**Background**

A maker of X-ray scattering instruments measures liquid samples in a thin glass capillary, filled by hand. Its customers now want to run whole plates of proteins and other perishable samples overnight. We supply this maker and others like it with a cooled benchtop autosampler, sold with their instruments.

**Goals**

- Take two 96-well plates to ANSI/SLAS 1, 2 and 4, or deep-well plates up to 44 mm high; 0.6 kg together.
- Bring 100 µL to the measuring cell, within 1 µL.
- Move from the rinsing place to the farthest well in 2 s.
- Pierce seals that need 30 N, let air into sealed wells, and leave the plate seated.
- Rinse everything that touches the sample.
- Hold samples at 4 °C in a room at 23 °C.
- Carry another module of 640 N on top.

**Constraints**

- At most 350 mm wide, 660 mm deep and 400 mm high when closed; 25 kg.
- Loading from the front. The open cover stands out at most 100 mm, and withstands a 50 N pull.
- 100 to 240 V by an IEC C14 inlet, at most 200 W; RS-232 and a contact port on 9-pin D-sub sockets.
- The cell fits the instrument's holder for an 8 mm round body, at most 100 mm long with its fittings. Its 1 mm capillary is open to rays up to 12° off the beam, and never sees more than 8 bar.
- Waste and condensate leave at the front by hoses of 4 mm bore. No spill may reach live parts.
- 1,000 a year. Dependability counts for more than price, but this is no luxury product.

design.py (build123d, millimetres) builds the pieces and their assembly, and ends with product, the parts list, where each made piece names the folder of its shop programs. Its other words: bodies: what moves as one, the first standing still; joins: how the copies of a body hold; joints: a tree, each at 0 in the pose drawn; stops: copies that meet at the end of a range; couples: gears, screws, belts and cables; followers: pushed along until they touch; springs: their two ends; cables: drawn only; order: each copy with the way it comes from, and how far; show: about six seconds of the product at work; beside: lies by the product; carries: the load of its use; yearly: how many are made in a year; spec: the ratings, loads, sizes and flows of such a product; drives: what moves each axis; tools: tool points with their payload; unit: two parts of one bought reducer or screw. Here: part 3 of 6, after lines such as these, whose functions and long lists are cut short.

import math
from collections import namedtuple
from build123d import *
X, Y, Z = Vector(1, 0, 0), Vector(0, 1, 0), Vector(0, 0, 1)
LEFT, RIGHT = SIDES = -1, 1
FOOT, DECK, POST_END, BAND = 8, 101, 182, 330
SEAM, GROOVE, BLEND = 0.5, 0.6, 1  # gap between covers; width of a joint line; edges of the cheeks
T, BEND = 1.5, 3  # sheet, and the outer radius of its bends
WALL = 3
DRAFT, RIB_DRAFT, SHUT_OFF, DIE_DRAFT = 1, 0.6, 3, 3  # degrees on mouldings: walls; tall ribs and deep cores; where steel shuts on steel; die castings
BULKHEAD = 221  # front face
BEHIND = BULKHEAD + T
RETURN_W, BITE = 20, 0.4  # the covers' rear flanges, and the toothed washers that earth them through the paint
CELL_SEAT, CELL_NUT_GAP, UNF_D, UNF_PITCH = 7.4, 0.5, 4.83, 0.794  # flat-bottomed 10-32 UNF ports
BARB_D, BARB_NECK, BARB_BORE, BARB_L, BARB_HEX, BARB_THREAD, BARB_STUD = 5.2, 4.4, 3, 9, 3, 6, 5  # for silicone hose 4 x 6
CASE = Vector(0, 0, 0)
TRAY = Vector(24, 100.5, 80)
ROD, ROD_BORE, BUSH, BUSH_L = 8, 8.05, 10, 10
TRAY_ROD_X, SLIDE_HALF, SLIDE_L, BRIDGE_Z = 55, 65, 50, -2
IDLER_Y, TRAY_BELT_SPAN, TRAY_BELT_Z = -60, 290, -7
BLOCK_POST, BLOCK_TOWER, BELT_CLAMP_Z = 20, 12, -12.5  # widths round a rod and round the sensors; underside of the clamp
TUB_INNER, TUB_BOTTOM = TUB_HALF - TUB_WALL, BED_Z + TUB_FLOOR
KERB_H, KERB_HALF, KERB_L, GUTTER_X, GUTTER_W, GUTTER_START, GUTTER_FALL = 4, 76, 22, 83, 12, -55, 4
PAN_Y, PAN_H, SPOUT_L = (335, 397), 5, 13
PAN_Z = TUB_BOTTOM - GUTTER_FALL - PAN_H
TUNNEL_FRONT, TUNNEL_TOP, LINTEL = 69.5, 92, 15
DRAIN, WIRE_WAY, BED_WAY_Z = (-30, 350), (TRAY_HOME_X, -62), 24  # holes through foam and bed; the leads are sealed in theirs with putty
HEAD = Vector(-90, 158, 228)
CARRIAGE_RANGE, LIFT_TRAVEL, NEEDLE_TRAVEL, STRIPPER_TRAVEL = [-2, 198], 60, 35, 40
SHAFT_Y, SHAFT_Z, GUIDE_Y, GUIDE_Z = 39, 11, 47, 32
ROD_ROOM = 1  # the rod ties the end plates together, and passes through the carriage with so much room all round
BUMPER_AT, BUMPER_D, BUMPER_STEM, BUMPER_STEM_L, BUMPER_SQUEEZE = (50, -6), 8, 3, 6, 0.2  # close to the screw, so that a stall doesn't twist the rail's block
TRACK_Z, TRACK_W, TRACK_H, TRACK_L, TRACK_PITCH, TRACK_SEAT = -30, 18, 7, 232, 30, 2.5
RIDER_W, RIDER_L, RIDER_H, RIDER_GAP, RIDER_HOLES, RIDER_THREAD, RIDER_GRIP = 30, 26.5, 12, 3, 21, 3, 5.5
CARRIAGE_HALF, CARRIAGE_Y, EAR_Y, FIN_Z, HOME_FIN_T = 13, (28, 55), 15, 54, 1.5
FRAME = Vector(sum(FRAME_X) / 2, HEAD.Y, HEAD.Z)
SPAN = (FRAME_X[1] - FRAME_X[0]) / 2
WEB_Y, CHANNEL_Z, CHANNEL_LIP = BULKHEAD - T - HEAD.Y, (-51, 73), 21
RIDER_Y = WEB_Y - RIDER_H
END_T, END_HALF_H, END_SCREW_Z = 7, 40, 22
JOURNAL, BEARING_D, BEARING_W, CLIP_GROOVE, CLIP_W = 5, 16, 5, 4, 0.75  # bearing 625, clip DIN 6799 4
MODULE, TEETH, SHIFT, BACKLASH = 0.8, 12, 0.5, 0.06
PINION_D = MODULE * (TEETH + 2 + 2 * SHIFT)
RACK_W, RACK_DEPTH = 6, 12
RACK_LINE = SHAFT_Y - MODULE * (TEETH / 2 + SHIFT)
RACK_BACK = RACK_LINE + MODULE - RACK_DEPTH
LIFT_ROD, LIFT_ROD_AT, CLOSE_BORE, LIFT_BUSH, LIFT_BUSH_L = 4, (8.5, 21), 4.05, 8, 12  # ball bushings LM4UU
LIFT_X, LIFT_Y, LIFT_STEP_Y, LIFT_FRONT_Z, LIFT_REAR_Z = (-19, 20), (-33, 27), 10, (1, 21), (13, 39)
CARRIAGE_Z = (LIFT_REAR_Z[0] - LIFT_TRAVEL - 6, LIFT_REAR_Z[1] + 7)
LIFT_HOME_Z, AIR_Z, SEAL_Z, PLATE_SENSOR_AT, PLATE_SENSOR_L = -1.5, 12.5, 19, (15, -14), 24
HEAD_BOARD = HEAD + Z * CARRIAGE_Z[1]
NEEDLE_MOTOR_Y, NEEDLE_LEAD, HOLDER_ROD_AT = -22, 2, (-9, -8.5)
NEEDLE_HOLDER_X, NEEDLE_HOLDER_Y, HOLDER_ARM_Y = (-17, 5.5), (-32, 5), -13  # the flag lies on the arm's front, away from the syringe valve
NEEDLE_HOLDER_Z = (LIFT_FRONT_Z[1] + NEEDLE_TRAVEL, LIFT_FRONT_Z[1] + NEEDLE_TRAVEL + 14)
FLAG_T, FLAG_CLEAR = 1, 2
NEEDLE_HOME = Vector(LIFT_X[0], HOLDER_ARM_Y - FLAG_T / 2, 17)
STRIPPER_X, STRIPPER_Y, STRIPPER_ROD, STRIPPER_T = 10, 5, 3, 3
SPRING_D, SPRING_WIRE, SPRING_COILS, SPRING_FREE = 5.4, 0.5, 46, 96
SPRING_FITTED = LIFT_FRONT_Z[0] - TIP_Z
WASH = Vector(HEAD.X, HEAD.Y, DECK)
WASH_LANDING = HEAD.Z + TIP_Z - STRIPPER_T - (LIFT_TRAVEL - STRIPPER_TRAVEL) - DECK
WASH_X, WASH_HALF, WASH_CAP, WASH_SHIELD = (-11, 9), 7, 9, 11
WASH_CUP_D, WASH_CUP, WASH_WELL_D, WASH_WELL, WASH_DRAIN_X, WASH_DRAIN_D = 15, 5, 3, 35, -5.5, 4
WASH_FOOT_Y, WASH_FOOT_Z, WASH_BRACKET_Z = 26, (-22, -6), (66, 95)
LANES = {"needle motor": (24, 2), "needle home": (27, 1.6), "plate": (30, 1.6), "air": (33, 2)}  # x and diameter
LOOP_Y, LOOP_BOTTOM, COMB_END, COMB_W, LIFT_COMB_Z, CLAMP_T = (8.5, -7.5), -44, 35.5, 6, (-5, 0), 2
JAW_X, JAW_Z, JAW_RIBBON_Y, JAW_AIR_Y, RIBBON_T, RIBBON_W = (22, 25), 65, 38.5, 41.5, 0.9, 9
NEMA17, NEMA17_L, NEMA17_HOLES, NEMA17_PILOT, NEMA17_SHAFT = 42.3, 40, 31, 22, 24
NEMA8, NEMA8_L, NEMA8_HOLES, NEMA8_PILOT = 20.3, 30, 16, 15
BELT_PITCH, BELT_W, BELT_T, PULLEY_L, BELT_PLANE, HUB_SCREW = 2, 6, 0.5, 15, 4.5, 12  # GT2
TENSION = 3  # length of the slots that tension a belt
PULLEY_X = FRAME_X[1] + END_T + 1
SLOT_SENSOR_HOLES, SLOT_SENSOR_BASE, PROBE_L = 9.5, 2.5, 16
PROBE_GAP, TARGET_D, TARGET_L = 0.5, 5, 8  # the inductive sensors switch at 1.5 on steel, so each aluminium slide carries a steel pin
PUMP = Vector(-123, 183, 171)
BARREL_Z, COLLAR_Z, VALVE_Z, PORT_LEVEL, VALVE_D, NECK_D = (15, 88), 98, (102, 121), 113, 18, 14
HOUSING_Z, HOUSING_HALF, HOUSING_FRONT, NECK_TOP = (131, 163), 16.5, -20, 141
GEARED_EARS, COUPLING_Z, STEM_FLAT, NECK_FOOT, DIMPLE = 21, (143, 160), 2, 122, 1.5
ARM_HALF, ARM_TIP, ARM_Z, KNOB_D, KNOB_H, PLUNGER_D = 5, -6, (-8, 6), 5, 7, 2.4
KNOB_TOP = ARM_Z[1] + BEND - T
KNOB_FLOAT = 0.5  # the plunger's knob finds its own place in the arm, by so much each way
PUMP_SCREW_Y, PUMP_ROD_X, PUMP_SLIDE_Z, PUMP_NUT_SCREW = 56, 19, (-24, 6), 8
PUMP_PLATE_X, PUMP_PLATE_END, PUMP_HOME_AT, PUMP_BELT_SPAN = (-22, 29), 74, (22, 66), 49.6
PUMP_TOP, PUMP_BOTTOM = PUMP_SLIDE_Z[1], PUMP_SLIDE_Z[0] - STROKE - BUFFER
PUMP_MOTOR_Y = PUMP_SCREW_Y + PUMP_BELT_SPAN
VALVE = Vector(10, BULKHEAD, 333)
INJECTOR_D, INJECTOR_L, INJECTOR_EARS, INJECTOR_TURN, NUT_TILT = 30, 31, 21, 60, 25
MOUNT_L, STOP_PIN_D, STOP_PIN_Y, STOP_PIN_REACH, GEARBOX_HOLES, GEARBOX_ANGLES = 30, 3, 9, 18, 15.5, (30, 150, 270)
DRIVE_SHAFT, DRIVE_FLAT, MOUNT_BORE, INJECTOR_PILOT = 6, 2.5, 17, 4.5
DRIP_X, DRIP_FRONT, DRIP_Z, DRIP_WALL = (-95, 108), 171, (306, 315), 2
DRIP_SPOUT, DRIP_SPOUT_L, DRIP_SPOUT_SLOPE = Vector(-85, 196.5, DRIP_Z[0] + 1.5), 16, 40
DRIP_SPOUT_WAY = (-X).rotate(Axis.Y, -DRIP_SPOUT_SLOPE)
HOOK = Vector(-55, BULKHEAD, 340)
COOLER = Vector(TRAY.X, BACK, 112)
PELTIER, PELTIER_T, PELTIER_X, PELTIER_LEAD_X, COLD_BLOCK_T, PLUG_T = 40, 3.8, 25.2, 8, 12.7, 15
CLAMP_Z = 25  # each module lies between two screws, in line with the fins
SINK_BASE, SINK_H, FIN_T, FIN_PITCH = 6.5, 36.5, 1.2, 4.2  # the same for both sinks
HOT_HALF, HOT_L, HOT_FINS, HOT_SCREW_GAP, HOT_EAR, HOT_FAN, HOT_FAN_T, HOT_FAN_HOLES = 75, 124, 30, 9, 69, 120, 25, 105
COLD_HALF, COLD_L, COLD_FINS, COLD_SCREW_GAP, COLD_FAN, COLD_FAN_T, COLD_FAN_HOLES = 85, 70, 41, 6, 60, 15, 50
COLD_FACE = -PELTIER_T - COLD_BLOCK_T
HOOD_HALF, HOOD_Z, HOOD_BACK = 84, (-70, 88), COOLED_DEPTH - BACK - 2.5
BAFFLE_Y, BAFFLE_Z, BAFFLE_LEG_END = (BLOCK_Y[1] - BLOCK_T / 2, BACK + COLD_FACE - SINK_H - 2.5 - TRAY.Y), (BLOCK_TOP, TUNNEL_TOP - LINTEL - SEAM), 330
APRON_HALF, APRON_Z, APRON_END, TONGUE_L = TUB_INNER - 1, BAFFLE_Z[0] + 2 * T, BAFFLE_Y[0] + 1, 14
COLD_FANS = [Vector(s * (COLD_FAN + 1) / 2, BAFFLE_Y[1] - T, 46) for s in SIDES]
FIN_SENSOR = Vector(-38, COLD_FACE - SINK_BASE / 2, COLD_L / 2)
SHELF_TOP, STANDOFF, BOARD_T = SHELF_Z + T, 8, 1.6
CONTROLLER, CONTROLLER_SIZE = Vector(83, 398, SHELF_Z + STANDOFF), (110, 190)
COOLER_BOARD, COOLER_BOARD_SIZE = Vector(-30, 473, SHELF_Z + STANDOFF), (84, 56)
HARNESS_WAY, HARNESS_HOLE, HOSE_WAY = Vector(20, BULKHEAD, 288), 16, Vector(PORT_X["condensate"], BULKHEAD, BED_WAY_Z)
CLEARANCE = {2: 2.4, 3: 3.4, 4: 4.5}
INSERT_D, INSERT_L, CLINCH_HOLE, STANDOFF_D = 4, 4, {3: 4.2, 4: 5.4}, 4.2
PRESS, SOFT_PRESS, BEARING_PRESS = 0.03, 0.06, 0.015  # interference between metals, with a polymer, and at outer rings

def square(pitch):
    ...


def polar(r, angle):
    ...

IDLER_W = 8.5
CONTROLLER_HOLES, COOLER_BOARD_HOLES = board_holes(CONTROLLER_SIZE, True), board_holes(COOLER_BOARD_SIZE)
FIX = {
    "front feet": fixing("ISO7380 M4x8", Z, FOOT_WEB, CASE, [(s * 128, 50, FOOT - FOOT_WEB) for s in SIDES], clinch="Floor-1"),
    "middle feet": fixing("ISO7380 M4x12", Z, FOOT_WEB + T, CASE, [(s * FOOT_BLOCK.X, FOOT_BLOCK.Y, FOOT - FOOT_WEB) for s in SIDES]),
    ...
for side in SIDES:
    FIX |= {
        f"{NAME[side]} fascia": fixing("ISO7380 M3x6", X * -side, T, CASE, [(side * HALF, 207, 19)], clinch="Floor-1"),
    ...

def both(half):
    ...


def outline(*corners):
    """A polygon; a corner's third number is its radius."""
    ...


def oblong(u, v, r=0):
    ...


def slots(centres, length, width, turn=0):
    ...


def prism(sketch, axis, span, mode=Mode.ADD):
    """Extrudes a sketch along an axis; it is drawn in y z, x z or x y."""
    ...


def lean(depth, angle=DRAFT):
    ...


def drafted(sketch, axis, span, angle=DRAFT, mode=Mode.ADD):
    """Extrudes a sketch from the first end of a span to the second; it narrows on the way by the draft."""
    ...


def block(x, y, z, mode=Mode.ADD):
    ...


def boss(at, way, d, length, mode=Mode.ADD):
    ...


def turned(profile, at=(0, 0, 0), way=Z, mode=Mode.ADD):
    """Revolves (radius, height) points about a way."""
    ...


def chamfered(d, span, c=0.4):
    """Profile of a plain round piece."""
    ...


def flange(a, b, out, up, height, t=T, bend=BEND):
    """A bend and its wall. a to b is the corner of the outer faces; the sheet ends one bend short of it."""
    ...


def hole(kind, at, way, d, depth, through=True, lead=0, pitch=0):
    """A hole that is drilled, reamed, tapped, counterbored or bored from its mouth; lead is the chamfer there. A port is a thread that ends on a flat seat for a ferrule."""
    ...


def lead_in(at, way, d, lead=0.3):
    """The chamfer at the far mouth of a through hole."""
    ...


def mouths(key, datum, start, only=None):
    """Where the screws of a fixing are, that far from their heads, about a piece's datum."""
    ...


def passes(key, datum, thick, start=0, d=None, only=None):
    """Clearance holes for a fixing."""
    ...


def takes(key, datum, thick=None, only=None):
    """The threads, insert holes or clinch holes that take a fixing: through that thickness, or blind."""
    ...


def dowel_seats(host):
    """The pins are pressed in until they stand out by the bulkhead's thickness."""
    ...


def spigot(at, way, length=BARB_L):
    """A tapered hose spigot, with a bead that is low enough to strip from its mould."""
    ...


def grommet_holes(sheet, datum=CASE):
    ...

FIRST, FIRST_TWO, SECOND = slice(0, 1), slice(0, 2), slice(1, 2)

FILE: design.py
def make_condensate_pan():
    """Sunk in the tub's floor, under the cold sink and the gutters' ends. It stands on its rim and a pad, and slopes to a spigot through the foam.."""
    half, wall, top = GUTTER_X + GUTTER_W / 2, 1.5, PAN_Z + PAN_H

    def funnel(drop, mode):
        with BuildSketch(Plane.XY.offset(PAN_Z + wall - drop)) as low:
            with Locations(DRAIN):
                RectangleRounded(18, 18, 6)
        with BuildSketch(Plane.XY.offset(top - drop)) as high:
            add(oblong(both(half - wall), (PAN_Y[0] + wall, PAN_Y[1] - wall), 4.5))
        loft([low.sketch, high.sketch], ruled=True, mode=mode)

    with BuildPart() as pan:
        drafted(oblong(both(half), PAN_Y, 6), "Z", (PAN_Z, top))
        drafted(oblong(both(half - wall - SEAM), (PAN_Y[0] + wall + SEAM, PAN_Y[1] - wall - SEAM), 4), "Z", (PAN_Z, top - wall), mode=Mode.SUBTRACT)
        funnel(wall, Mode.ADD)
        fillet(pan.edges().filter_by_position(Axis.Z, top - wall - 1, top - wall + 0.1), wall / 2)
        funnel(0, Mode.SUBTRACT)
        spigot((*DRAIN, PAN_Z), -Z, SPOUT_L)
        turned([(0, 0), (BARB_BORE / 2, 0), (BARB_BORE / 2 - lean(SPOUT_L + wall), SPOUT_L + wall), (0, SPOUT_L + wall)], (*DRAIN, PAN_Z + wall), -Z, Mode.SUBTRACT)
    return pan.part

# ================================================================ carriage frame and needle head
def make_channel():
    """Bright frame behind the screw and the pinion; it carries the profile rail."""
    x, thick = (-SPAN - END_T - 1.5, SPAN + END_T + 1.5), (WEB_Y, WEB_Y + T)
    with BuildPart() as channel:
        low, high, notch_x, notch_z = CHANNEL_Z[0] + BEND, CHANNEL_Z[1] - BEND, 4 - SPAN, -END_HALF_H - 2  # the notch clears a screw of the syringe drive
        prism(outline((x[0], notch_z), (notch_x, notch_z, 2), (notch_x, low), (x[1], low), (x[1], high), (x[0], high)), "Y", thick)
        for start, z, out in zip((notch_x, x[0]), CHANNEL_Z, (-Z, Z)):
            flange((start, thick[1], z), (x[1], thick[1], z), out, -Y, CHANNEL_LIP)
        boss(HARNESS_WAY - FRAME, -Y, HARNESS_HOLE, T, Mode.SUBTRACT)
        for key in ("end plates", "channel"):
            passes(key, FRAME, T)
        for key in ("shelf front", "bracket ear"):
            passes(key, FRAME, T, -T, 9)
        takes("carriage home", FRAME, T)
        takes("rail", FRAME, T)
    return channel.part


def bearing_seat(at, way):
    """A seat for a 625 bearing in a plate, whose shoulder touches the outer ring only."""
    hole("drill", at, way, 13, END_T)
    hole("bore", at, way, BEARING_D - BEARING_PRESS, BEARING_W, through=False, lead=0.3)


def make_end_plate():
    """The right one as drawn, with x = 0 on its inner face; the left one is turned over, so it takes the guide rod in its other bore."""
    datum = FRAME + X * SPAN
    with BuildPart() as plate:
        half = [(WEB_Y, END_HALF_H), (GUIDE_Y - 5, END_HALF_H, 3), (CARRIAGE_Y[0], 16, 3)]
        prism(outline(*half, *[(c[0], -c[1], *c[2:]) for c in half[::-1]]), "X", (0, END_T))
        for s in SIDES:
            bearing_seat((END_T, SHAFT_Y, s * SHAFT_Z), -X)
            hole("ream", (END_T, GUIDE_Y, s * GUIDE_Z), -X, ROD, END_T)
            lead_in((0, GUIDE_Y, s * GUIDE_Z), X, ROD)
            hole("tap", (END_T / 2, WEB_Y, s * GUIDE_Z), -Y, 3, WEB_Y - GUIDE_Y)
        takes("end plates", datum, only=slice(2, 4))
    return plate.part


def journal(shoulder, end):
    """Profile of a shaft's end from its shoulder: bearing seat, clip groove and chamfer."""
    r, way = JOURNAL / 2, math.copysign(1, end - shoulder)
    groove = shoulder + way * BEARING_W
    return [(r, shoulder), (r, groove), (CLIP_GROOVE / 2, groove), (CLIP_GROOVE / 2, groove + way * CLIP_W), (r, groove + way * CLIP_W), (r, end - way * 0.4), (r - 0.4, end), (0, end)]


def shaft(middle, shoulders, ends):
    return [*journal(shoulders[0], ends[0])[::-1], *middle, *journal(shoulders[1], ends[1])]


SHOULDER = SPAN + END_T - BEARING_W
SHAFT_ENDS = (-SPAN - END_T - 3, PULLEY_X + PULLEY_L - FRAME.X)
PINION_HALF, PINION_NECK = SPAN - 4, 7
PINION_END = [(PINION_D / 2, PINION_HALF - 1), (PINION_D / 2 - 1, PINION_HALF), (PINION_NECK / 2, PINION_HALF), (PINION_NECK / 2, SHOULDER)]
PINION_PROFILE = shaft([*[(r, -z) for r, z in PINION_END[::-1]], *PINION_END], both(SHOULDER), SHAFT_ENDS)
PRESSURE = math.radians(20)


def make_pinion_shaft():
    """A pinion as long as the carriage's travel, so that a fixed motor drives the lift."""
    pitch_r, tip = MODULE * TEETH / 2, PINION_D / 2
    base, root = pitch_r * math.cos(PRESSURE), tip - 2.25 * MODULE
    thickness = MODULE * (math.pi / 2 + 2 * SHIFT * math.tan(PRESSURE)) - BACKLASH

    def flank(r, side):
        angle = math.acos(min(base / r, 1))
        half_tooth = thickness / (2 * pitch_r) + math.tan(PRESSURE) - PRESSURE - math.tan(angle) + angle
        return polar(r, 180 / TEETH + side * (180 / TEETH - math.degrees(half_tooth)))

    with BuildSketch() as gap:
        with BuildLine():
            for s in SIDES:
                Line(flank(root, s), flank(base, s))
                ThreePointArc(flank(base, s), flank((base + tip) / 2, s), flank(tip + 0.4, s))
            Line(flank(root, LEFT), flank(root, RIGHT))
            Line(flank(tip + 0.4, LEFT), flank(tip + 0.4, RIGHT))
        make_face()
    with BuildPart() as pinion:
        turned(PINION_PROFILE)
        with BuildSketch():
            with PolarLocations(0, TEETH):
                add(gap.sketch)
        extrude(amount=PINION_HALF, both=True, mode=Mode.SUBTRACT)
    return pinion.part


RACK_PITCH = math.pi * MODULE
RACK_GAPS = [SHAFT_Z + k * RACK_PITCH for k in range(-2, 26)]
RACK_ENDS = RACK_GAPS[0] - RACK_PITCH / 2, RACK_GAPS[-1] + RACK_PITCH / 2


def make_rack():
    tip, root, slope = RACK_LINE + MODULE, RACK_LINE - 1.25 * MODULE, math.tan(PRESSURE)
    half_gap = (RACK_PITCH / 2 + BACKLASH) / 2
    with BuildPart() as rack:
        teeth = [(y, z + s * (half_gap + (y - RACK_LINE) * slope)) for z in RACK_GAPS for y, s in ((tip, -1), (root, -1), (root, 1), (tip, 1))]
        low, high = RACK_ENDS
        prism(outline((RACK_BACK, low), (tip, low), *teeth, (tip, high), (RACK_BACK, high)), "X", both(RACK_W / 2))
        takes("rack", HEAD)
    return rack.part


LOCK_SEAT_Y, RACK_WAY_W, RACK_WAY_END, RACK_GROOVE_W = CARRIAGE_Y[1] - 7, RACK_W + 2, SHAFT_Y - 2, RACK_W + 0.1


def make_carriage():
    """Sits on the rail's block, which alone guides it; a rubber bumper in each side ends its travel. Its ears hold the lift's rods, and its fin breaks the home sensor's beam."""
    (front, back), (low, high) = CARRIAGE_Y, CARRIAGE_Z
    ear_low, ear_high, heel, seat_top = LIFT_REAR_Z[0] - LIFT_TRAVEL, LIFT_REAR_Z[1], TRACK_Z - RIDER_W / 2 - 1, TRACK_Z + RIDER_W / 2 + 4
    fin_low, fin_high = FIN_Z - HOME_FIN_T / 2, FIN_Z + HOME_FIN_T / 2
    with BuildPart() as carriage:
        prism(outline((EAR_Y, low), (36, low), (40, heel, 4), (RIDER_Y, heel, 1), (RIDER_Y, seat_top, 3.2), (back, seat_top, 1), (back, high, 2), (46, high, 3.2), (46, fin_low, 3.2), (back, fin_low), (back, fin_high),
                      (40, fin_high, 2), (40, high, 3.2), (EAR_Y, high), (EAR_Y, ear_high), (front + 3.2, ear_high, 3.1), (front + 3.2, ear_high - 6.4, 3.1), (front, ear_high - 6.4), (front, ear_low + 6.4),
                      (front + 3.2, ear_low + 6.4, 3.1), (front + 3.2, ear_low, 3.1), (EAR_Y, ear_low)), "X", both(CARRIAGE_HALF))
        block(both(RACK_WAY_W / 2), (EAR_Y, RACK_WAY_END), (low, FIN_Z), Mode.SUBTRACT)  # the rack passes here
        hole("drill", (-CARRIAGE_HALF, GUIDE_Y, GUIDE_Z), X, ROD + 2 * ROD_ROOM, 2 * CARRIAGE_HALF)
        for s in SIDES:
            hole("drill", (s * CARRIAGE_HALF, *BUMPER_AT), X * -s, BUMPER_STEM, BUMPER_STEM_L + 0.5, through=False, lead=0.3)
        for at in mouths("rail block", HEAD, 0):
            hole("drill", (at.X, RACK_WAY_END, at.Z), Y, CLEARANCE[3], RIDER_Y - RACK_WAY_END)
            hole("counterbore", (at.X, RACK_WAY_END, at.Z), Y, 6, at.Y - RACK_WAY_END, through=False)
        for s in SIDES:
            # a rod slips through the upper ear, and is pressed into the lower
            hole("ream", (s * LIFT_ROD_AT[0], LIFT_ROD_AT[1], high), -Z, CLOSE_BORE, high - ear_high, lead=0.3)
            hole("ream", (s * LIFT_ROD_AT[0], LIFT_ROD_AT[1], low), Z, LIFT_ROD - PRESS, ear_low - low, lead=0.3)
        hole("drill", (-CARRIAGE_HALF, SHAFT_Y, SHAFT_Z), X, 14, 2 * CARRIAGE_HALF)
        hole("drill", (-CARRIAGE_HALF, SHAFT_Y, -SHAFT_Z), X, 8.1, 2 * CARRIAGE_HALF, lead=0.3)
        hole("counterbore", (0, back, LIFT_HOME_Z), -Y, 12, back - LOCK_SEAT_Y, through=False)
        hole("tap", (0, back, LIFT_HOME_Z), -Y, 5, back - RACK_WAY_END, pitch=0.5)
        takes("carriage nut", HEAD)
        takes("head board", HEAD)
    return carriage.part


def make_lift():
    """Carries both needles, the stripper and the needle motor; the rack lies in the groove in its back. Four ball bushings take the needle's leverage."""
    (front, back), (low, mid), (step, high) = LIFT_Y, LIFT_FRONT_Z, LIFT_REAR_Z
    with BuildPart() as lift:
        prism(oblong(LIFT_X, (front, LIFT_STEP_Y)), "Z", LIFT_FRONT_Z)
        prism(oblong(LIFT_X, (LIFT_STEP_Y, back)), "Z", LIFT_REAR_Z)
        fillet(lift.edges().filter_by(Axis.Z).filter_by(lambda e: abs(e.center().Y - LIFT_STEP_Y) > 1), 2)
        block(both(RACK_GROOVE_W / 2), (RACK_BACK, back), LIFT_REAR_Z, Mode.SUBTRACT)
        for s in SIDES:
            at = Vector(s * LIFT_ROD_AT[0], LIFT_ROD_AT[1], high)
            hole("ream", at, -Z, LIFT_BUSH - SOFT_PRESS, high - step, lead=0.3)
            lead_in((at.X, at.Y, step), Z, LIFT_BUSH - SOFT_PRESS)
            hole("drill", (STRIPPER_X, s * STRIPPER_Y, low), Z, STRIPPER_ROD + 0.1, mid - low, lead=0.3)
        # air gallery, 10-32 UNF: the piercing needle closes it below and the seal above
        hole("tap", (0, 0, low), Z, UNF_D, mid - low, pitch=UNF_PITCH)
        hole("counterbore", (0, 0, mid), -Z, 8, mid - SEAL_Z, through=False)
        hole("tap", (LIFT_X[1], 0, AIR_Z), -X, 3, 5, through=False)
        hole("drill", (LIFT_X[1], 0, AIR_Z), -X, 2, LIFT_X[1])
        hole("ream", (*HOLDER_ROD_AT, mid), -Z, LIFT_ROD - SOFT_PRESS, mid - low, lead=0.3)
        hole("tap", (*PLATE_SENSOR_AT, low), Z, 5, mid - low, pitch=0.5)
        # NEMA 8 face
        hole("drill", (0, NEEDLE_MOTOR_Y, low), Z, 7, mid - low)
        hole("bore", (0, NEEDLE_MOTOR_Y, low), Z, NEMA8_PILOT + 0.1, 2, through=False, lead=0.3)
        for at in mouths("needle motor", HEAD, 0):
            hole("drill", (at.X, at.Y, low), Z, CLEARANCE[2], mid - low)
            hole("counterbore", (at.X, at.Y, mid), -Z, 4.2, mid - at.Z, through=False)
        passes("rack", HEAD, RACK_BACK - LIFT_STEP_Y)
        takes("needle home", HEAD)
        takes("lift clamp", HEAD)
        takes("holder rod", HEAD, HOLDER_ROD_AT[0] - LIFT_X[0] - 1.2)
    return lift.part


def comb(y, z, out):
    """A bar with a snap-in eye for each lane, open toward out."""
    block((LIFT_X[1], COMB_END), (y - COMB_W / 2, y + COMB_W / 2), z)
    for x, d in LANES.values():
        boss((x, y, z[0]), Z, d, z[1] - z[0], Mode.SUBTRACT)
        block((x - 0.35 * d, x + 0.35 * d), (y, y + out * COMB_W), z, Mode.SUBTRACT)


def make_head_clamp():
    """Screwed down with the head board. Its jaw grips the ribbon and the air tube, and its comb the leads to the lift, so that no plug is flexed.."""
    low = CARRIAGE_Z[1] + BOARD_T
    top, post, back, sill = low + CLAMP_T, (CARRIAGE_HALF + SEAM, 16), JAW_AIR_Y + 2.5, JAW_Z - RIBBON_W / 2
    bar = (LOOP_Y[0] + 1, LOOP_Y[0] + COMB_W / 2)
    with BuildPart() as clamp:
        prism(outline((5, 23.5), (12, 23.5), (12, bar[0]), (LIFT_X[1], bar[0]), (LIFT_X[1], bar[1]), (post[1], bar[1] + 2), (post[1], back), (post[0], back), (post[0], 36.5), (5, 36.5)), "Z", (low, top))
        comb(LOOP_Y[0], (top - 5, top), -1)
        prism(outline((post[0], top), (post[1], top), (post[1], sill - 6), (JAW_X[1], sill - 3), (JAW_X[1], JAW_Z + 5.5), (JAW_X[0], JAW_Z + 5.5), (JAW_X[0], sill - 1), (post[0], sill - 1)), "Y", (JAW_RIBBON_Y - 2, back))
        block(JAW_X, (JAW_RIBBON_Y - RIBBON_T / 2, JAW_RIBBON_Y + RIBBON_T / 2), (sill, JAW_Z + 6), Mode.SUBTRACT)
        boss((JAW_X[0], JAW_AIR_Y, JAW_Z), X, LANES["air"][1], JAW_X[1] - JAW_X[0], Mode.SUBTRACT)
        block(JAW_X, (JAW_AIR_Y, back), (JAW_Z - 0.7, JAW_Z + 0.7), Mode.SUBTRACT)
        passes("head board", HEAD, CLAMP_T)
    return clamp.part


def make_lift_clamp():
    """Takes the lower end of the leads' loop."""
    side, screw = LIFT_X[1], mouths("lift clamp", HEAD, 0)[0]
    front, back = screw.Y - 5, LOOP_Y[1] - COMB_W / 2
    with BuildPart() as clamp:
        prism(outline((front, -1), (back - 6, -1), (back, LIFT_COMB_Z[0]), (back, screw.Z), (screw.Y + 5, screw.Z + 5), (front, screw.Z + 5, 3)), "X", (side, side + CLAMP_T))
        block((side - 3, side), (front, screw.Y + 4), (-1, LIFT_FRONT_Z[0] - 0.1))
        comb(LOOP_Y[1], LIFT_COMB_Z, 1)
        passes("lift clamp", HEAD, CLAMP_T)
    return clamp.part


def make_needle_holder():
    """Takes the sample needle's nut and the lead nut.."""
    low, high = NEEDLE_HOLDER_Z
    with BuildPart() as holder:
        (left, right), (front, back) = NEEDLE_HOLDER_X, NEEDLE_HOLDER_Y
        arm = [(left, HOLDER_ROD_AT[1] + 3.5, 2), (left, HOLDER_ARM_Y), (-right, HOLDER_ARM_Y, 3.2)]
        prism(outline((-right, front, 3), (right, front, 3), (right, back, 2), (-4, back, 3), *arm), "Z", NEEDLE_HOLDER_Z)
        hole("tap", (0, 0, high), -Z, UNF_D, high - low, pitch=UNF_PITCH)  # 10-32 UNF
        hole("ream", (*HOLDER_ROD_AT, high), -Z, CLOSE_BORE, high - low, lead=0.3)
        hole("drill", (0, NEEDLE_MOTOR_Y, high), -Z, 6.1, high - low, lead=0.3)
        takes("needle nut", HEAD)
        takes("flag", HEAD)
    return holder.part


def make_flag():
    """Hangs from the needle holder, and leaves the sensor's beam at the top of the stroke.."""
    (low, high), out, tip = NEEDLE_HOLDER_Z, NEEDLE_HOME.X - 9.5, NEEDLE_HOME.Z + FLAG_CLEAR
    root = NEEDLE_HOLDER_X[0] + 6.5
    with BuildPart() as flag:
        prism(outline((root, low + 0.5, 1), (root, high - 0.5, 1), (root - 8, high - 0.5, 3), (out, low + 3.5, 3), (out, tip, 1), (out + 5, tip, 1), (out + 5, low + 0.5, 2)), "Y", (HOLDER_ARM_Y - FLAG_T, HOLDER_ARM_Y))
        passes("flag", HEAD, FLAG_T)
    return flag.part


def stripper_holes():
    for s in SIDES:
        hole("ream", (STRIPPER_X, s * STRIPPER_Y, STRIPPER_T), -Z, STRIPPER_ROD - PRESS, STRIPPER_T)


def make_stripper_foot():
    """Holds the plate down while the needle is drawn out."""
    with BuildPart() as foot:
        prism(outline((-7, -7, 6.9), (4, -7, 6), (STRIPPER_X - 2, -9.5, 3), (STRIPPER_X + 4.5, -9.5, 3), (STRIPPER_X + 4.5, 9.5, 3), (STRIPPER_X - 2, 9.5, 3), (4, 7, 6), (-7, 7, 6.9)), "Z", (0, STRIPPER_T))
        boss((0, 0, 0), Z, 8, STRIPPER_T, Mode.SUBTRACT)
        stripper_holes()
    return foot.part


def make_stripper_yoke():
    """Joins the rods' tops, and covers the plate sensor while the foot hangs free.."""
    with BuildPart() as yoke:
        prism(oblong((STRIPPER_X - 3.8, LIFT_X[1] - 1), (PLATE_SENSOR_AT[1] - 4, LIFT_STEP_Y - 1), 2), "Z", (0, STRIPPER_T))
        stripper_holes()
    return yoke.part


SLEEVE_D, SLEEVE_WALL, SLEEVE_L = 4, 0.4, SPRING_FITTED - STRIPPER_TRAVEL


def make_stripper_sleeve():
    """Guides the spring and ends the stroke.."""
    with BuildPart() as sleeve:
        boss((0, 0, 0), Z, SLEEVE_D, SLEEVE_L)
        boss((0, 0, 0), Z, SLEEVE_D - 2 * SLEEVE_WALL, SLEEVE_L, Mode.SUBTRACT)
    return sleeve.part


def make_stripper_spring():
    with BuildPart() as spring:
        boss((0, 0, 0), Z, SPRING_D, SPRING_FITTED)
        boss((0, 0, 0), Z, SPRING_D - 2 * SPRING_WIRE, SPRING_FITTED, Mode.SUBTRACT)
    return spring.part


def make_wash_station():
    """A blind well of 200 uL round the needles fills from the sample needle's tip, and overflows into a cup with a drain. The stripper's foot lands on the cup's flat rim."""
    (low, step), top, (left, right), r = WASH_FOOT_Z, WASH_LANDING, WASH_X, 3.2
    foot = [(WASH_FOOT_Y, low, 2), (WASH_FOOT_Y, step, 2)]
    cap = [(WASH_HALF, top - 14, 4), (WASH_CAP, top - 11), (WASH_CAP, top)]
    with BuildPart() as station:
        prism(outline((-WASH_HALF, low), *foot, (WASH_HALF, step, r), *cap, *[(-c[0], *c[1:]) for c in cap[::-1]]), "X", WASH_X)
        prism(outline((-WASH_SHIELD, low), *foot, (WASH_SHIELD, step, r), (WASH_SHIELD, top), (-WASH_SHIELD, top)), "X", (right - 2, right))  # splash shield
        hole("counterbore", (0, 0, top), -Z, WASH_CUP_D, WASH_CUP, through=False)
        hole("drill", (0, 0, top - WASH_CUP), -Z, WASH_WELL_D, WASH_WELL, through=False, lead=1)
        hole("drill", (WASH_DRAIN_X, 0, top - WASH_CUP), -Z, WASH_DRAIN_D, top - WASH_CUP - low - BARB_STUD - 4)
        hole("tap", (WASH_DRAIN_X, 0, low), Z, BARB_THREAD, BARB_STUD + 1.5, through=False)
        takes("wash station", WASH)
    return station.part


def make_wash_bracket():
    """Holds the wash station to the bulkhead that carries the needle."""
    face, (low, high) = WASH.X + WASH_X[0] - T, WASH_BRACKET_Z
    front, thick = WASH.Y + WASH_HALF - 1, (face, face + T)
    with BuildPart() as bracket:
        prism(outline((front, DECK + WASH_FOOT_Z[0], 3), (BULKHEAD - 15, low), (BULKHEAD - BEND, low), (BULKHEAD - BEND, high), (front, high, 3)), "X", thick)
        flange((face, BULKHEAD, low), (face, BULKHEAD, high), Y, X, 20)
        prism(slots([(h.Y, h.Z) for h in FIX["wash station"].heads], 2, CLEARANCE[3]), "X", thick, Mode.SUBTRACT)
        passes("wash bracket", CASE, T)
    return bracket.part


# ================================================================ syringe unit
def pump_plate(low, end, outward):
    """Plate with a bearing of the syringe screw and an end of the guide rod.."""
    prism(outline((PUMP_PLATE_X[0], BEHIND - PUMP.Y), (PUMP_PLATE_X[1], BEHIND - PUMP.Y), (PUMP_PLATE_X[1], end, 6), (PUMP_PLATE_X[0], end, 6)), "Z", (low, low + END_T))
    outer, inner = (low + END_T, low) if outward > 0 else (low, low + END_T)
    bearing_seat((0, PUMP_SCREW_Y, outer), Z * -outward)
    hole("ream", (PUMP_ROD_X, PUMP_SCREW_Y, outer), Z * -outward, ROD, END_T)
    lead_in((PUMP_ROD_X, PUMP_SCREW_Y, inner), Z * outward, ROD)
    takes("pump rod", PUMP, PUMP_PLATE_X[1] - PUMP_ROD_X, FIRST if outward > 0 else SECOND)


def make_pump_top():
    span = (PUMP_TOP, PUMP_TOP + END_T)
    with BuildPart() as plate:
        pump_plate(PUMP_TOP, PUMP_MOTOR_Y + 23, 1)
        prism(slots([(0, PUMP_MOTOR_Y)], TENSION, NEMA17_PILOT + 0.4, 90), "Z", span, Mode.SUBTRACT)  # NEMA 17 face
        prism(slots([(p.X, p.Y) for p in mouths("pump motor", PUMP, 0)], TENSION, CLEARANCE[3], 90), "Z", span, Mode.SUBTRACT)
        hole("tap", (*PUMP_HOME_AT, span[1]), -Z, 5, END_T, pitch=0.5)
        takes("pump top", PUMP)
        dowel_seats("Pump top plate-1")
    return plate.part


def make_pump_bottom():
    with BuildPart() as plate:
        pump_plate(PUMP_BOTTOM - END_T, PUMP_PLATE_END, -1)
        takes("pump guard", PUMP)
        takes("pump bottom", PUMP)
        dowel_seats("Pump bottom plate-1")
    return plate.part


def make_pump_guard():
    """Stands between the slide and the syringe's motor, and stops what splashes through the arm's opening."""
    with BuildPart() as guard:
        prism(oblong(PUMP_PLATE_X, (PUMP_BOTTOM - END_T, PUMP_TOP - SEAM), 3), "Y", (PUMP_PLATE_END, PUMP_PLATE_END + T))
        passes("pump guard", PUMP, T)
    return guard.part


def make_pump_slide():
    """Rides on screw and rod behind the bulkhead; its arm reaches through to the plunger's knob."""
    near, far, left, right, tip = PUMP_SCREW_Y - 12, PUMP_SCREW_Y + 15, -12, PUMP_ROD_X + 8, ARM_TIP
    low, high = PUMP_SLIDE_Z
    with BuildPart() as slide:
        prism(outline((-ARM_HALF, tip), (ARM_HALF, tip), (ARM_HALF, near, 4.2), (right, near, 4), (right, far, 2), (left, far, 4), (left, near, 2), (-ARM_HALF, near, 4.2)), "Z", PUMP_SLIDE_Z)
        block((left, right), (tip, near - 4.2), (low, ARM_Z[0]), Mode.SUBTRACT)
        prism(slots([(0, tip)], -2 * tip, KNOB_D + 2 * KNOB_FLOAT, 90), "Z", (KNOB_TOP - KNOB_H, high), Mode.SUBTRACT)
        hole("drill", (0, PUMP_SCREW_Y, low), Z, 10.3, high - low, lead=0.3)
        hole("ream", (PUMP_ROD_X, PUMP_SCREW_Y, low), Z, BUSH, high - low, lead=0.3)
        lead_in((PUMP_ROD_X, PUMP_SCREW_Y, high), -Z, BUSH)
        hole("ream", (*PUMP_HOME_AT, high), -Z, TARGET_D - PRESS, TARGET_L, through=False, lead=0.3)
        takes("pump nut", PUMP)
        takes("plunger clip", PUMP)
    return slide.part


def make_plunger_clip():
    """Its fork holds the plunger's knob down in the arm."""
    front, top = ARM_TIP - T, KNOB_TOP + T
    with BuildPart() as clip:
        prism(outline((-ARM_HALF, ARM_Z[0], 1.5), (ARM_HALF, ARM_Z[0], 1.5), (ARM_HALF, top - BEND), (-ARM_HALF, top - BEND)), "Y", (front, ARM_TIP))
        flange((-ARM_HALF, front, top), (ARM_HALF, front, top), Z, Y, 12)
        prism(slots([(0, 4)], 8, PLUNGER_D + 2 * KNOB_FLOAT, 90), "Z", (KNOB_TOP, top), Mode.SUBTRACT)
        passes("plunger clip", PUMP, T)
    return clip.part


def make_valve_housing():
    """Grey housing: the valve's neck stands against a shoulder in it, two set screws enter the neck's dimples, and the geared stepper stands on it."""
    back, half, (low, high) = BULKHEAD - PUMP.Y, HOUSING_HALF, HOUSING_Z
    with BuildPart() as housing:
        side = [(half - 8, HOUSING_FRONT), (half, HOUSING_FRONT + 10), (half, back)]
        prism(outline(*side, *[(-x, y) for x, y in side[::-1]]), "Z", HOUSING_Z)
        hole("bore", (0, 0, low), Z, NECK_D + 0.05, NECK_TOP - low, through=False, lead=0.3)
        hole("drill", (0, 0, low), Z, JOURNAL + 2, COUPLING_Z[0] - low)
        hole("counterbore", (0, 0, high), -Z, 20, high - COUPLING_Z[0] + SEAM, through=False)
        for at in mouths("valve neck", PUMP, 0):
            hole("tap", (0, HOUSING_FRONT, at.Z), Y, 3, -HOUSING_FRONT - NECK_D / 2 + 0.5)
        for at in mouths("valve coupling", PUMP, 0):
            hole("drill", (0, HOUSING_FRONT, at.Z), Y, 4, -HOUSING_FRONT - 9)
        takes("valve housing", PUMP)
        takes("valve motor", PUMP)
        dowel_seats("Valve housing-1")
    return housing.part


VALVE_COUPLING_PROFILE = chamfered(12, (0, COUPLING_Z[1] - COUPLING_Z[0]))


def make_valve_coupling():
    """Joins the geared stepper to the syringe valve's stem."""
    length = COUPLING_Z[1] - COUPLING_Z[0]
    with BuildPart() as part:
        turned(VALVE_COUPLING_PROFILE)
        hole("ream", (0, 0, length), -Z, JOURNAL, length, lead=0.3)
        for at in mouths("valve coupling", PUMP + Z * COUPLING_Z[0], 0):
            hole("tap", (0, -6, at.Z), Y, 3, 4.2)
    return part.part


# ================================================================ injection valve
DRIVE_COUPLING = (INJECTOR_PILOT + SEAM, 25)  # along the valve's axis
DRIVE_COUPLING_D = 14
INJECTOR_COUPLING_PROFILE = chamfered(DRIVE_COUPLING_D, (0, DRIVE_COUPLING[1] - DRIVE_COUPLING[0]))


def make_injector_coupling():
    """Its two set screws bear on the flat of the gearmotor's shaft."""
    length, r = DRIVE_COUPLING[1] - DRIVE_COUPLING[0], DRIVE_COUPLING_D / 2
    with BuildPart() as part:
        turned(INJECTOR_COUPLING_PROFILE)
        hole("ream", (0, 0, length), -Z, DRIVE_SHAFT, length, lead=0.3)
        pin = Vector(*polar(1, 90 - INJECTOR_TURN / 2), 0)
        hole("ream", pin * r + Z * (STOP_PIN_Y - DRIVE_COUPLING[0]), -pin, STOP_PIN_D - PRESS, 2 * r)
        for at in mouths("injector coupling", VALVE, 0):
            hole("tap", (0, -r, at.Y - DRIVE_COUPLING[0]), Y, 4, r - 2)
    return part.part


STOP_WAYS = [Vector(s * math.sin(math.radians(INJECTOR_TURN / 2)), 0, -math.cos(math.radians(INJECTOR_TURN / 2))) for s in (RIGHT, LEFT)]
MOUNT_REACH = STOP_PIN_REACH + 13


def make_valve_mount():
    """Screwed behind the bulkhead. One bore centres the valve and the gearmotor, and the walls of a 60 degree pocket stop the cross pin.."""
    front, floor, back, half, top = T, STOP_PIN_Y + 3, T + MOUNT_L, INJECTOR_EARS + 5, 19
    way, slope = STOP_WAYS[0], math.tan(math.radians(INJECTOR_TURN / 2))
    with BuildPart() as mount:
        # each sensor's lock nut sits on a face that is square to it
        side = [(x, way.Z * MOUNT_REACH + (x - way.X * MOUNT_REACH) * slope, 3) for x in (6, half)] + [(half, top - 9, 3), (half - 9, top, 3)]
        prism(outline(*side, *[(-c[0], *c[1:]) for c in side[::-1]]), "Y", (front, back))
        wall, r = Vector(-way.Z, 0, way.X) * (STOP_PIN_D / 2) + way * (STOP_PIN_REACH + 3), 2.2
        prism(outline((0, STOP_PIN_D / 2 / way.X, r), (wall.X, wall.Z, r), (0, -STOP_PIN_REACH - 5, r), (-wall.X, wall.Z, r)), "Y", (front, floor), Mode.SUBTRACT)
        hole("bore", Y * front, Y, MOUNT_BORE, MOUNT_L - 4, through=False, lead=0.3)
        hole("ream", Y * front, Y, 12.05, MOUNT_L)
        lead_in(Y * back, -Y, 12.05)
        for way in STOP_WAYS:
            boss(Y * front + way * (STOP_PIN_REACH - 0.5), Y, 7, floor - front, Mode.SUBTRACT)  # keeps metal from the sensor's face
            hole("tap", Y * STOP_PIN_Y + way * MOUNT_REACH, -way, 5, MOUNT_REACH - STOP_PIN_REACH, pitch=0.5)
        for at in mouths("injector coupling", VALVE, 0):
            hole("drill", (0, at.Y, top), -Z, CLEARANCE[4], top - MOUNT_BORE / 2 + 1)
        for at in mouths("gearmotor", VALVE, 0):
            hole("drill", (at.X, front, at.Z), Y, CLEARANCE[3], MOUNT_L)
            hole("counterbore", (at.X, front, at.Z), Y, 6.5, at.Y - front, through=False)
        takes("injector", VALVE)
        takes("valve mount", VALVE)
    return mount.part


def drip_rim(inset, back):
    left, right = DRIP_X[0] + inset, DRIP_X[1] - inset
    return outline((left, back), (left, 196 + inset, 5), (-45, DRIP_FRONT + inset, 40), (65, DRIP_FRONT + inset, 40), (right, 196 + inset, 5), (right, back))


def make_drip_tray():
    """Catches leaks from the injection valve and what the relief valve lets out; its hose stays in front of the bulkhead. Slides form its back and the top of its spout."""
    (low, high), wall = DRIP_Z, DRIP_WALL
    with BuildPart() as tray:
        drafted(drip_rim(0, BULKHEAD + 1), "Z", (high, low))
        block(DRIP_X, (BULKHEAD, BEHIND), DRIP_Z, Mode.SUBTRACT)
        spigot(DRIP_SPOUT - DRIP_SPOUT_WAY, DRIP_SPOUT_WAY, DRIP_SPOUT_L + 1)
        drafted(drip_rim(wall, BULKHEAD - wall), "Z", (high, low + wall), mode=Mode.SUBTRACT)
        hole("drill", DRIP_SPOUT + DRIP_SPOUT_WAY * DRIP_SPOUT_L, -DRIP_SPOUT_WAY, BARB_BORE, DRIP_SPOUT_L + 3)
        for at in mouths("drip tray", CASE, 0):
            with BuildPart():
                prism(outline((at.X - 7, low + 1), (at.X + 7, low + 1), (at.X + 6, at.Z + 5, 4), (at.X - 6, at.Z + 5, 4)), "Y", (at.Y - 1, BULKHEAD))
                prism(outline((at.Y - lean(at.Z - low, RIB_DRAFT), low), (BULKHEAD, low), (BULKHEAD, at.Z + 5), (at.Y + lean(5, RIB_DRAFT), at.Z + 5)), "X", DRIP_X, Mode.INTERSECT)
            boss(at - Y, Y, CLEARANCE[3], WALL + 1, Mode.SUBTRACT)
    return tray.part


def make_hook():
    """The buffer coil hangs on it."""
    with BuildPart() as hook:
        prism(outline((-BEND, -4), (-34, -4, 4), (-34, 10, 2), (-29, 10, 2), (-29, 2, 2), (-16, 2, 2), (-12, 8, 2), (-BEND, 8)), "X", (-T, 0))
        flange((0, 0, -4), (0, 0, 8), Y, -X, 18)
        passes("hook", HOOK, T)
    return hook.part

# ================================================================ cooler
def sink_section(half, count, screw_gap):
    """A skived comb, without the fins that would stand over the clamping screws."""
    points = [(-half, 0), (half, 0), (half, SINK_BASE)]
    for x in (((count - 1) / 2 - k) * FIN_PITCH for k in range(count)):
        if abs(abs(x) - PELTIER_X) > screw_gap / 2:
            points += [(x + FIN_T / 2, SINK_BASE), (x + FIN_T / 2, SINK_H), (x - FIN_T / 2, SINK_H), (x - FIN_T / 2, SINK_BASE)]
    return [*points, (-half, SINK_BASE)]


HOT_SECTION = sink_section(HOT_HALF, HOT_FINS, HOT_SCREW_GAP)
COLD_SECTION = [(x, COLD_FACE - y) for x, y in sink_section(COLD_HALF, COLD_FINS, COLD_SCREW_GAP)]


def make_hot_sink():
    with BuildPart() as sink:
        prism(outline(*HOT_SECTION), "Z", both(HOT_L / 2))
        passes("hot sink", COOLER, SINK_BASE)
        passes("cooler clamp", COOLER, SINK_BASE, 0.5)
        for s in SIDES:  # cut-out and thermistor
            hole("tap", (s * HOT_EAR, SINK_BASE, 0), -Y, 3, SINK_BASE)
    return sink.part


def make_cold_sink():
    with BuildPart() as sink:
        prism(outline(*COLD_SECTION), "Z", both(COLD_L / 2))
        takes("cooler clamp", COOLER, SINK_BASE)
        hole("tap", FIN_SENSOR, -Z, 3, 6, through=False)
    return sink.part


def make_air_baffle():
    """Parts the air: two fans in its wall draw it through all the cold fins and blow it forward over the plates, and it comes back under the tray, the apron and the baffle's floor, whose edge lies on the rear rod block."""
    (front, back), (low, high), half = BAFFLE_Y, BAFFLE_Z, TUB_INNER
    with BuildPart() as baffle:
        tongue = [(SLIDE_HALF + 3, front, 2), (SLIDE_HALF + 3, front - TONGUE_L, 3), (half - BEND, front - TONGUE_L)]  # the apron never leaves them
        side = [*tongue, (half - BEND, BAFFLE_LEG_END + BEND), (half - SEAM, BAFFLE_LEG_END + BEND), (half - SEAM, back - BEND)]
        prism(outline(*side, *[(-c[0], *c[1:]) for c in side[::-1]]), "Z", (low, low + T))
        flange((SEAM - half, back, low), (half - SEAM, back, low), Y, Z, high - low)
        for s in SIDES:
            flange((s * half, front - TONGUE_L, low + T), (s * half, BAFFLE_LEG_END, low + T), X * s, -Z, low + T - TUB_BOTTOM)
        for at in COLD_FANS:
            boss(at, Y, COLD_FAN - 5, T, Mode.SUBTRACT)
        grommet_holes("baffle", TRAY)
        takes("cold fans", TRAY, T)
    return baffle.part


def make_cold_block():
    """Carries the cold through the foam plug."""
    with BuildPart() as part:
        block(both(PELTIER / 2), (COLD_FACE, -PELTIER_T), both(PELTIER / 2))
    return part.part


def make_foam_plug():
    """Closes the back of the tunnel round the cold blocks."""
    low, high = TRAY.Z + TUB_BOTTOM - COOLER.Z, TRAY.Z + TUNNEL_TOP - LINTEL - COOLER.Z
    thick, half = (-T - PLUG_T, -T), PELTIER / 2 + 0.2
    with BuildPart() as plug:
        block(both(TUB_INNER), thick, (low, high))
        for s in SIDES:
            block((s * (PELTIER_X - half), s * (PELTIER_X + half)), thick, both(half), Mode.SUBTRACT)
            block((s * PELTIER_X - 5.5, s * PELTIER_X + 5.5), thick, both(CLAMP_Z + 3), Mode.SUBTRACT)  # screws
        block(both(PELTIER_LEAD_X + 4), thick, (half, high), Mode.SUBTRACT)  # leads
        passes("hot sink", COOLER, PLUG_T, SINK_BASE + T, 12)
    return plug.part


def make_hood():
    """Covers the hot sink. The fan is screwed flat against its back, so it draws only room air, which leaves above and below."""
    back, (low, high) = HOOD_BACK, HOOD_Z
    with BuildPart() as hood:
        block(both(HOOD_HALF - BEND), (back - T, back), (low + BEND, high - BEND))
        for s, z in zip(SIDES, HOOD_Z):
            edge = HOOD_HALF - BEND - 1
            flange((s * HOOD_HALF, back, low + BEND + 1), (s * HOOD_HALF, back, high - BEND - 1), X * s, -Y, back - SEAM)
            flange((-edge, back, z), (edge, back, z), Z * s, -Y, back - BEND)
            flange((-edge, 0, z - s * T), (edge, 0, z - s * T), -Y, Z * s, 18)
            prism(slots([(x, 26) for x in range(-70, 71, 7)], 30, 4.5, 90), "Z", (z, z - s * T), Mode.SUBTRACT)
        for x in range(-49, 50, 7):
            prism(slots([(x, 0)], round(2 * math.sqrt((HOT_FAN / 2 - 3) ** 2 - x**2)) - 5, 4.5, 90), "Y", (back - T, back), Mode.SUBTRACT)
        passes("hood", COOLER, T, BITE)
        passes("hot fan", COOLER, T)
    return hood.part


# ================================================================ boards
def board(size, holes):
    with BuildPart() as part:
        prism(oblong(both(size[0] / 2), both(size[1] / 2), 3), "Z", (0, BOARD_T))
        for at in holes:
            boss((*at, 0), Z, 3.2, BOARD_T, Mode.SUBTRACT)
    return part.part


def make_controller():
    return board(CONTROLLER_SIZE, CONTROLLER_HOLES)


def make_cooler_board():
    return board(COOLER_BOARD_SIZE, COOLER_BOARD_HOLES)


HEAD_BOARD_OUTLINE = [(5, 23.5), (15, 23.5), (15, 12), (37, 12), (37, 55), (15, 55), (15, 36.5), (5, 36.5)]


def make_head_board():
    """Rides on the carriage, and joins the head's leads to the ribbon."""
    with BuildPart() as part:
        prism(outline(*[(*c, 1) for c in HEAD_BOARD_OUTLINE]), "Z", (0, BOARD_T))
        for at in mouths("head board", HEAD_BOARD, CLAMP_T):
            boss(at, -Z, 2.2, BOARD_T, Mode.SUBTRACT)
    return part.part


# ================================================================ bought parts
def tube(outer, inner, low, high):
    with BuildPart() as part:
        boss((0, 0, low), Z, outer, high - low)
        boss((0, 0, low), Z, inner, high - low, Mode.SUBTRACT)
    return part.part


def revolved(*profile):
    with BuildPart() as part:
        turned(profile)
    return part.part


def make_needle_seal():
    with BuildPart() as seal:
        turned([(0.42, -5), (UNF_D / 2, -5), (UNF_D / 2, 0), (3.75, 0), (3.75, 1.8), (0.42, 1.8)])
        block(both(4), both(0.5), (0.9, 1.8), Mode.SUBTRACT)
    return seal.part


def make_rod(d, length):
    lead = d / 10
    return revolved((0, 0), (d / 2 - lead, 0), (d / 2, lead), (d / 2, length - lead), (d / 2 - lead, length), (0, length))


def hexagon(flats, low, high):
    with BuildSketch() as sketch:
        RegularPolygon(flats / 2, 6, major_radius=False)
    prism(sketch.sketch, "Z", (low, high))


def make_screw(standard, d, length):
    r, tip = d / 2, 0.12 * d
    shank = [(0, -length), (r - tip, -length), (r, tip - length)]
    if standard == "ISO7380":
        head, top, key = [(r, 0), (0.95 * d, 0), (0.95 * d, 0.083 * d), (0.86 * d, 0.22 * d), (0.66 * d, 0.42 * d), (0.42 * d, 0.55 * d)], 0.55 * d, {3: 2, 4: 2.5}[d]
    elif standard == "ISO4762":
        big = {2: 1.9, 3: 2.75, 4: 3.5}[d]
        head, top, key = [(r, 0), (big, 0), (big, 0.9 * d), (0.9 * big, d)], d, {2: 1.5, 3: 2.5, 4: 3}[d]
    elif standard == "ISO10642":
        head, top, key = [(r, -0.62 * d), (1.12 * d, 0)], 0, {3: 2, 4: 2.5}[d]
    else:
        head, top, key = [(r, 0)], 0, d / 2
    with BuildPart() as screw:
        turned([*shank, *head, (0, top)])
        with BuildSketch(Plane.XY.offset(top)):
            RegularPolygon(key / 2, 6, major_radius=False)
        extrude(amount=-0.45 * d, mode=Mode.SUBTRACT)
    return screw.part


def make_nut(d, flats, height):
    with BuildPart() as nut:
        hexagon(flats, 0, height)
        boss((0, 0, 0), Z, d, height, Mode.SUBTRACT)
    return nut.part


def make_clinch_nut(d, body, height):
    return revolved((d / 2, -0.9), (CLINCH_HOLE[d] / 2, -0.9), (CLINCH_HOLE[d] / 2, 0), (body / 2, 0), (body / 2, height), (d / 2, height))


def make_clip():
    with BuildPart() as clip:
        boss((0, 0, 0), Z, 9, 0.7)
        boss((0, 0, 0), Z, CLIP_GROOVE, 0.7, Mode.SUBTRACT)
        prism(outline((0, -1.65), (2, -1.65), (5, -3), (5, 3), (2, 1.65), (0, 1.65)), "Z", (0, 0.7), Mode.SUBTRACT)
    return clip.part


def make_stator(size, length, holes, pilot, thread, rotor):
    """A hybrid stepper's case with its keyed socket toward +y; its face is z = 0."""
    half, cut = size / 2, size / 10
    with BuildPart() as stator:
        prism(outline(*[(a * u, b * v) for a, b, u, v in ((1, -1, half - cut, half), (1, -1, half, half - cut), (1, 1, half, half - cut), (1, 1, half - cut, half),
                                                       (-1, 1, half - cut, half), (-1, 1, half, half - cut), (-1, -1, half, half - cut), (-1, -1, half - cut, half))]), "Z", (-length, 0))
        boss((0, 0, 0), Z, pilot, 1.5)
        block(both(size / 5.5), (half, half + size / 8), (-length, size / 4.5 - length))
        block(both(size / 7), (half + 1, half + size / 8), (1.2 - length, size / 4.5 - length - 1.2), Mode.SUBTRACT)
        turned([(0, 1.5), (rotor[0] / 2 + 0.03, 1.5), (rotor[0] / 2 + 0.03, -7.95), (rotor[1] / 2 + 0.03, -7.95), (rotor[1] / 2 + 0.03, 7.95 - length), (0, 7.95 - length)], mode=Mode.SUBTRACT)
        for at in square(holes):
            boss((*at, 0), -Z, thread, 1.5 * thread, Mode.SUBTRACT)
    return stator.part


def make_rotor(shaft_d, core, length, reach):
    return revolved((0, reach), (shaft_d / 2 - 0.3, reach), (shaft_d / 2, reach - 0.3), (shaft_d / 2, -8), (core / 2, -8), (core / 2, 8 - length), (0, 8 - length))


def pulley_d(teeth):
    return teeth * BELT_PITCH / math.pi - BELT_T


def make_pulley(teeth):
    """Teeth from z = 1 to 8, then the hub, whose set screw stands on +x."""
    r = pulley_d(teeth) / 2
    with BuildPart() as pulley:
        turned([(JOURNAL / 2, 0), (r + 1.8, 0), (r + 1.8, 1), (r, 1), (r, 8), (r + 1.8, 8), (r + 1.8, 9), (7.5, 9), (7.5, PULLEY_L), (JOURNAL / 2, PULLEY_L)])
        with BuildSketch(Plane.XY.offset(1)):
            with PolarLocations(r - 0.15, teeth):
                Circle(0.55)
        extrude(amount=7, mode=Mode.SUBTRACT)
        boss((0, 0, HUB_SCREW), X, 3, 8, Mode.SUBTRACT)
    return pulley.part


def make_belt(span, teeth_a, teeth_b):
    """Round a pulley at the origin and one on +x; its teeth lie in the pulleys' and aren't drawn"""
    with BuildPart() as belt:
        for grow, mode in ((BELT_T, Mode.ADD), (0, Mode.SUBTRACT)):
            a, b = pulley_d(teeth_a) / 2 + grow, pulley_d(teeth_b) / 2 + grow
            turn = math.degrees(math.acos((a - b) / span))
            near, far = ([Vector(x, 0) + Vector(*polar(r, s * turn)) for s in SIDES] for x, r in ((0, a), (span, b)))
            with BuildSketch() as loop:
                with BuildLine():
                    ThreePointArc(near[0], (-a, 0), near[1])
                    Line(near[1], far[1])
                    ThreePointArc(far[1], (span + b, 0), far[0])
                    Line(far[0], near[0])
                make_face()
            extrude(amount=BELT_W / 2, both=True, mode=mode)
    return belt.part


def make_idler_wheel():
    r, half = pulley_d(20) / 2, IDLER_W / 2 - 0.2
    return revolved((2.63, -half), (9, -half), (9, -3.3), (r, -3.3), (r, 3.3), (9, 3.3), (9, half), (2.63, half))


def make_belt_clamp():
    """Its toothed slot is open at the top, where the slide closes it over the belt."""
    run, low = pulley_d(20) / 2, BELT_CLAMP_Z
    with BuildPart() as clamp:
        block((2, 15), both(15), (low, BRIDGE_Z))
        block((run, run + BELT_T), both(15), (TRAY_BELT_Z - BELT_W / 2, BRIDGE_Z), Mode.SUBTRACT)
        for at in mouths("belt clamp", TRAY, 10):
            boss(at, -Z, 3, BRIDGE_Z - low, Mode.SUBTRACT)
    return clamp.part


def make_lead_screw(d, shoulders, ends):
    with BuildPart() as screw:
        turned(shaft([(d / 2, z) for z in shoulders], shoulders, ends))
    return screw.part


def make_lead_nut(screw_d, body_d, length, flange_t, width, holes, thread):
    """Flange from z = 0 down, with its two holes on y; body upward."""
    with BuildPart() as nut:
        boss((0, 0, 0), Z, body_d, length)
        prism(slots([(0, 0)], 2 * (holes + thread) - width + 0.5, width, 90), "Z", (-flange_t, 0))
        boss((0, 0, -flange_t), Z, screw_d + 0.06, length + flange_t, Mode.SUBTRACT)
        for s in SIDES:
            boss((0, s * holes, 0), -Z, CLEARANCE[thread], flange_t, Mode.SUBTRACT)
    return nut.part


def make_rail():
    """Ground on all sides, with a ball track in each flank and counterbored screw holes."""
    face = WEB_Y - TRACK_H
    with BuildPart() as rail:
        block(both(TRACK_L / 2), (face, WEB_Y), (TRACK_Z - TRACK_W / 2, TRACK_Z + TRACK_W / 2))
        chamfer(rail.edges().filter_by(Axis.X), 0.4)
        for s in SIDES:
            boss((-TRACK_L / 2, face + 2, TRACK_Z + s * TRACK_W / 2), X, 1.6, TRACK_L, Mode.SUBTRACT)
        for at in mouths("rail", FRAME, 0):
            boss(at, Y, 3.5, TRACK_SEAT, Mode.SUBTRACT)
            boss(at, -Y, 6.5, TRACK_H - TRACK_SEAT, Mode.SUBTRACT)
    return rail.part


def make_rail_block():
    play = 0.03
    with BuildPart() as rider:
        block(both(RIDER_L / 2), (RIDER_Y, WEB_Y - RIDER_GAP), (TRACK_Z - RIDER_W / 2, TRACK_Z + RIDER_W / 2))
        block(both(RIDER_L / 2), (WEB_Y - TRACK_H - play, WEB_Y), (TRACK_Z - TRACK_W / 2 - play, TRACK_Z + TRACK_W / 2 + play), Mode.SUBTRACT)
        for s in SIDES:
            boss((-RIDER_L / 2, WEB_Y - TRACK_H + 2, TRACK_Z + s * TRACK_W / 2), X, 1.6 - 2 * play, RIDER_L)
        for at in mouths("rail block", HEAD, RIDER_GRIP):
            boss(at, Y, 3, RIDER_THREAD, Mode.SUBTRACT)
    return rider.part


def make_bumper(height):
    """Its head stands on z = 0, and its stem is pushed into a drilled hole."""
    r, stem = BUMPER_D / 2, (BUMPER_STEM + BUMPER_SQUEEZE) / 2
    return revolved((0, -BUMPER_STEM_L), (stem - 0.5, -BUMPER_STEM_L), (stem, 1 - BUMPER_STEM_L), (stem, 0), (r, 0), (r, height, 0.5), (0, height))


def make_slot_sensor():
    """Base on z = 0 with its holes on x; the beam crosses the slot along x."""
    with BuildPart() as sensor:
        prism(slots([(0, 0)], 2 * SLOT_SENSOR_HOLES - 0.8, 6.3), "Z", (0, SLOT_SENSOR_BASE))
        block(both(6), both(3.15), (0, 10.8))
        block(both(1.55), both(3.15), (SLOT_SENSOR_BASE + 0.5, 10.8), Mode.SUBTRACT)
        for s in SIDES:
            boss((s * SLOT_SENSOR_HOLES, 0, 0), Z, 3.2, SLOT_SENSOR_BASE, Mode.SUBTRACT)
    return sensor.part


def make_fitting(thread, stud, head_d, head_l, bore, ferrule=0):
    """A nut on a tube: thread from z = 0 down, and at its end the ferrule, where that stands out; head above."""
    with BuildPart() as fitting:
        boss((0, 0, 0), -Z, thread, stud - ferrule)
        boss((0, 0, 0), -Z, thread - 1.2, stud)
        turned([(0, 0), (head_d / 2, 0), (head_d / 2, head_l - 0.8), (head_d / 2 - 0.8, head_l), (0, head_l)])
        boss((0, 0, head_l), -Z, bore, head_l + stud, Mode.SUBTRACT)
    return fitting.part


CELL_STUD, CELL_FERRULE, CELL_CAP_L, CELL_NUT_L = CELL_SEAT + CELL_NUT_GAP, 3, 5.5, 13.5


def make_cell_nut():
    r, ferrule, end = UNF_D / 2, CELL_FERRULE - CELL_STUD, CELL_NUT_L
    return revolved((0.4, -CELL_STUD), (r - 0.6, -CELL_STUD), (r - 0.6, ferrule), (r, ferrule), (r, 0), (1.6, 0), (1.6, end - 7), (3, end - 6), (3, end - 1), (2.4, end), (0.4, end))


def make_hose_barb():
    with BuildPart() as barb:
        boss((0, 0, 0), -Z, BARB_THREAD, BARB_STUD)
        hexagon(8, 0, BARB_HEX)
        spigot(Z * BARB_HEX, Z)
        boss(Z * -BARB_STUD, Z, BARB_BORE, BARB_STUD + BARB_HEX + BARB_L, Mode.SUBTRACT)
    return barb.part
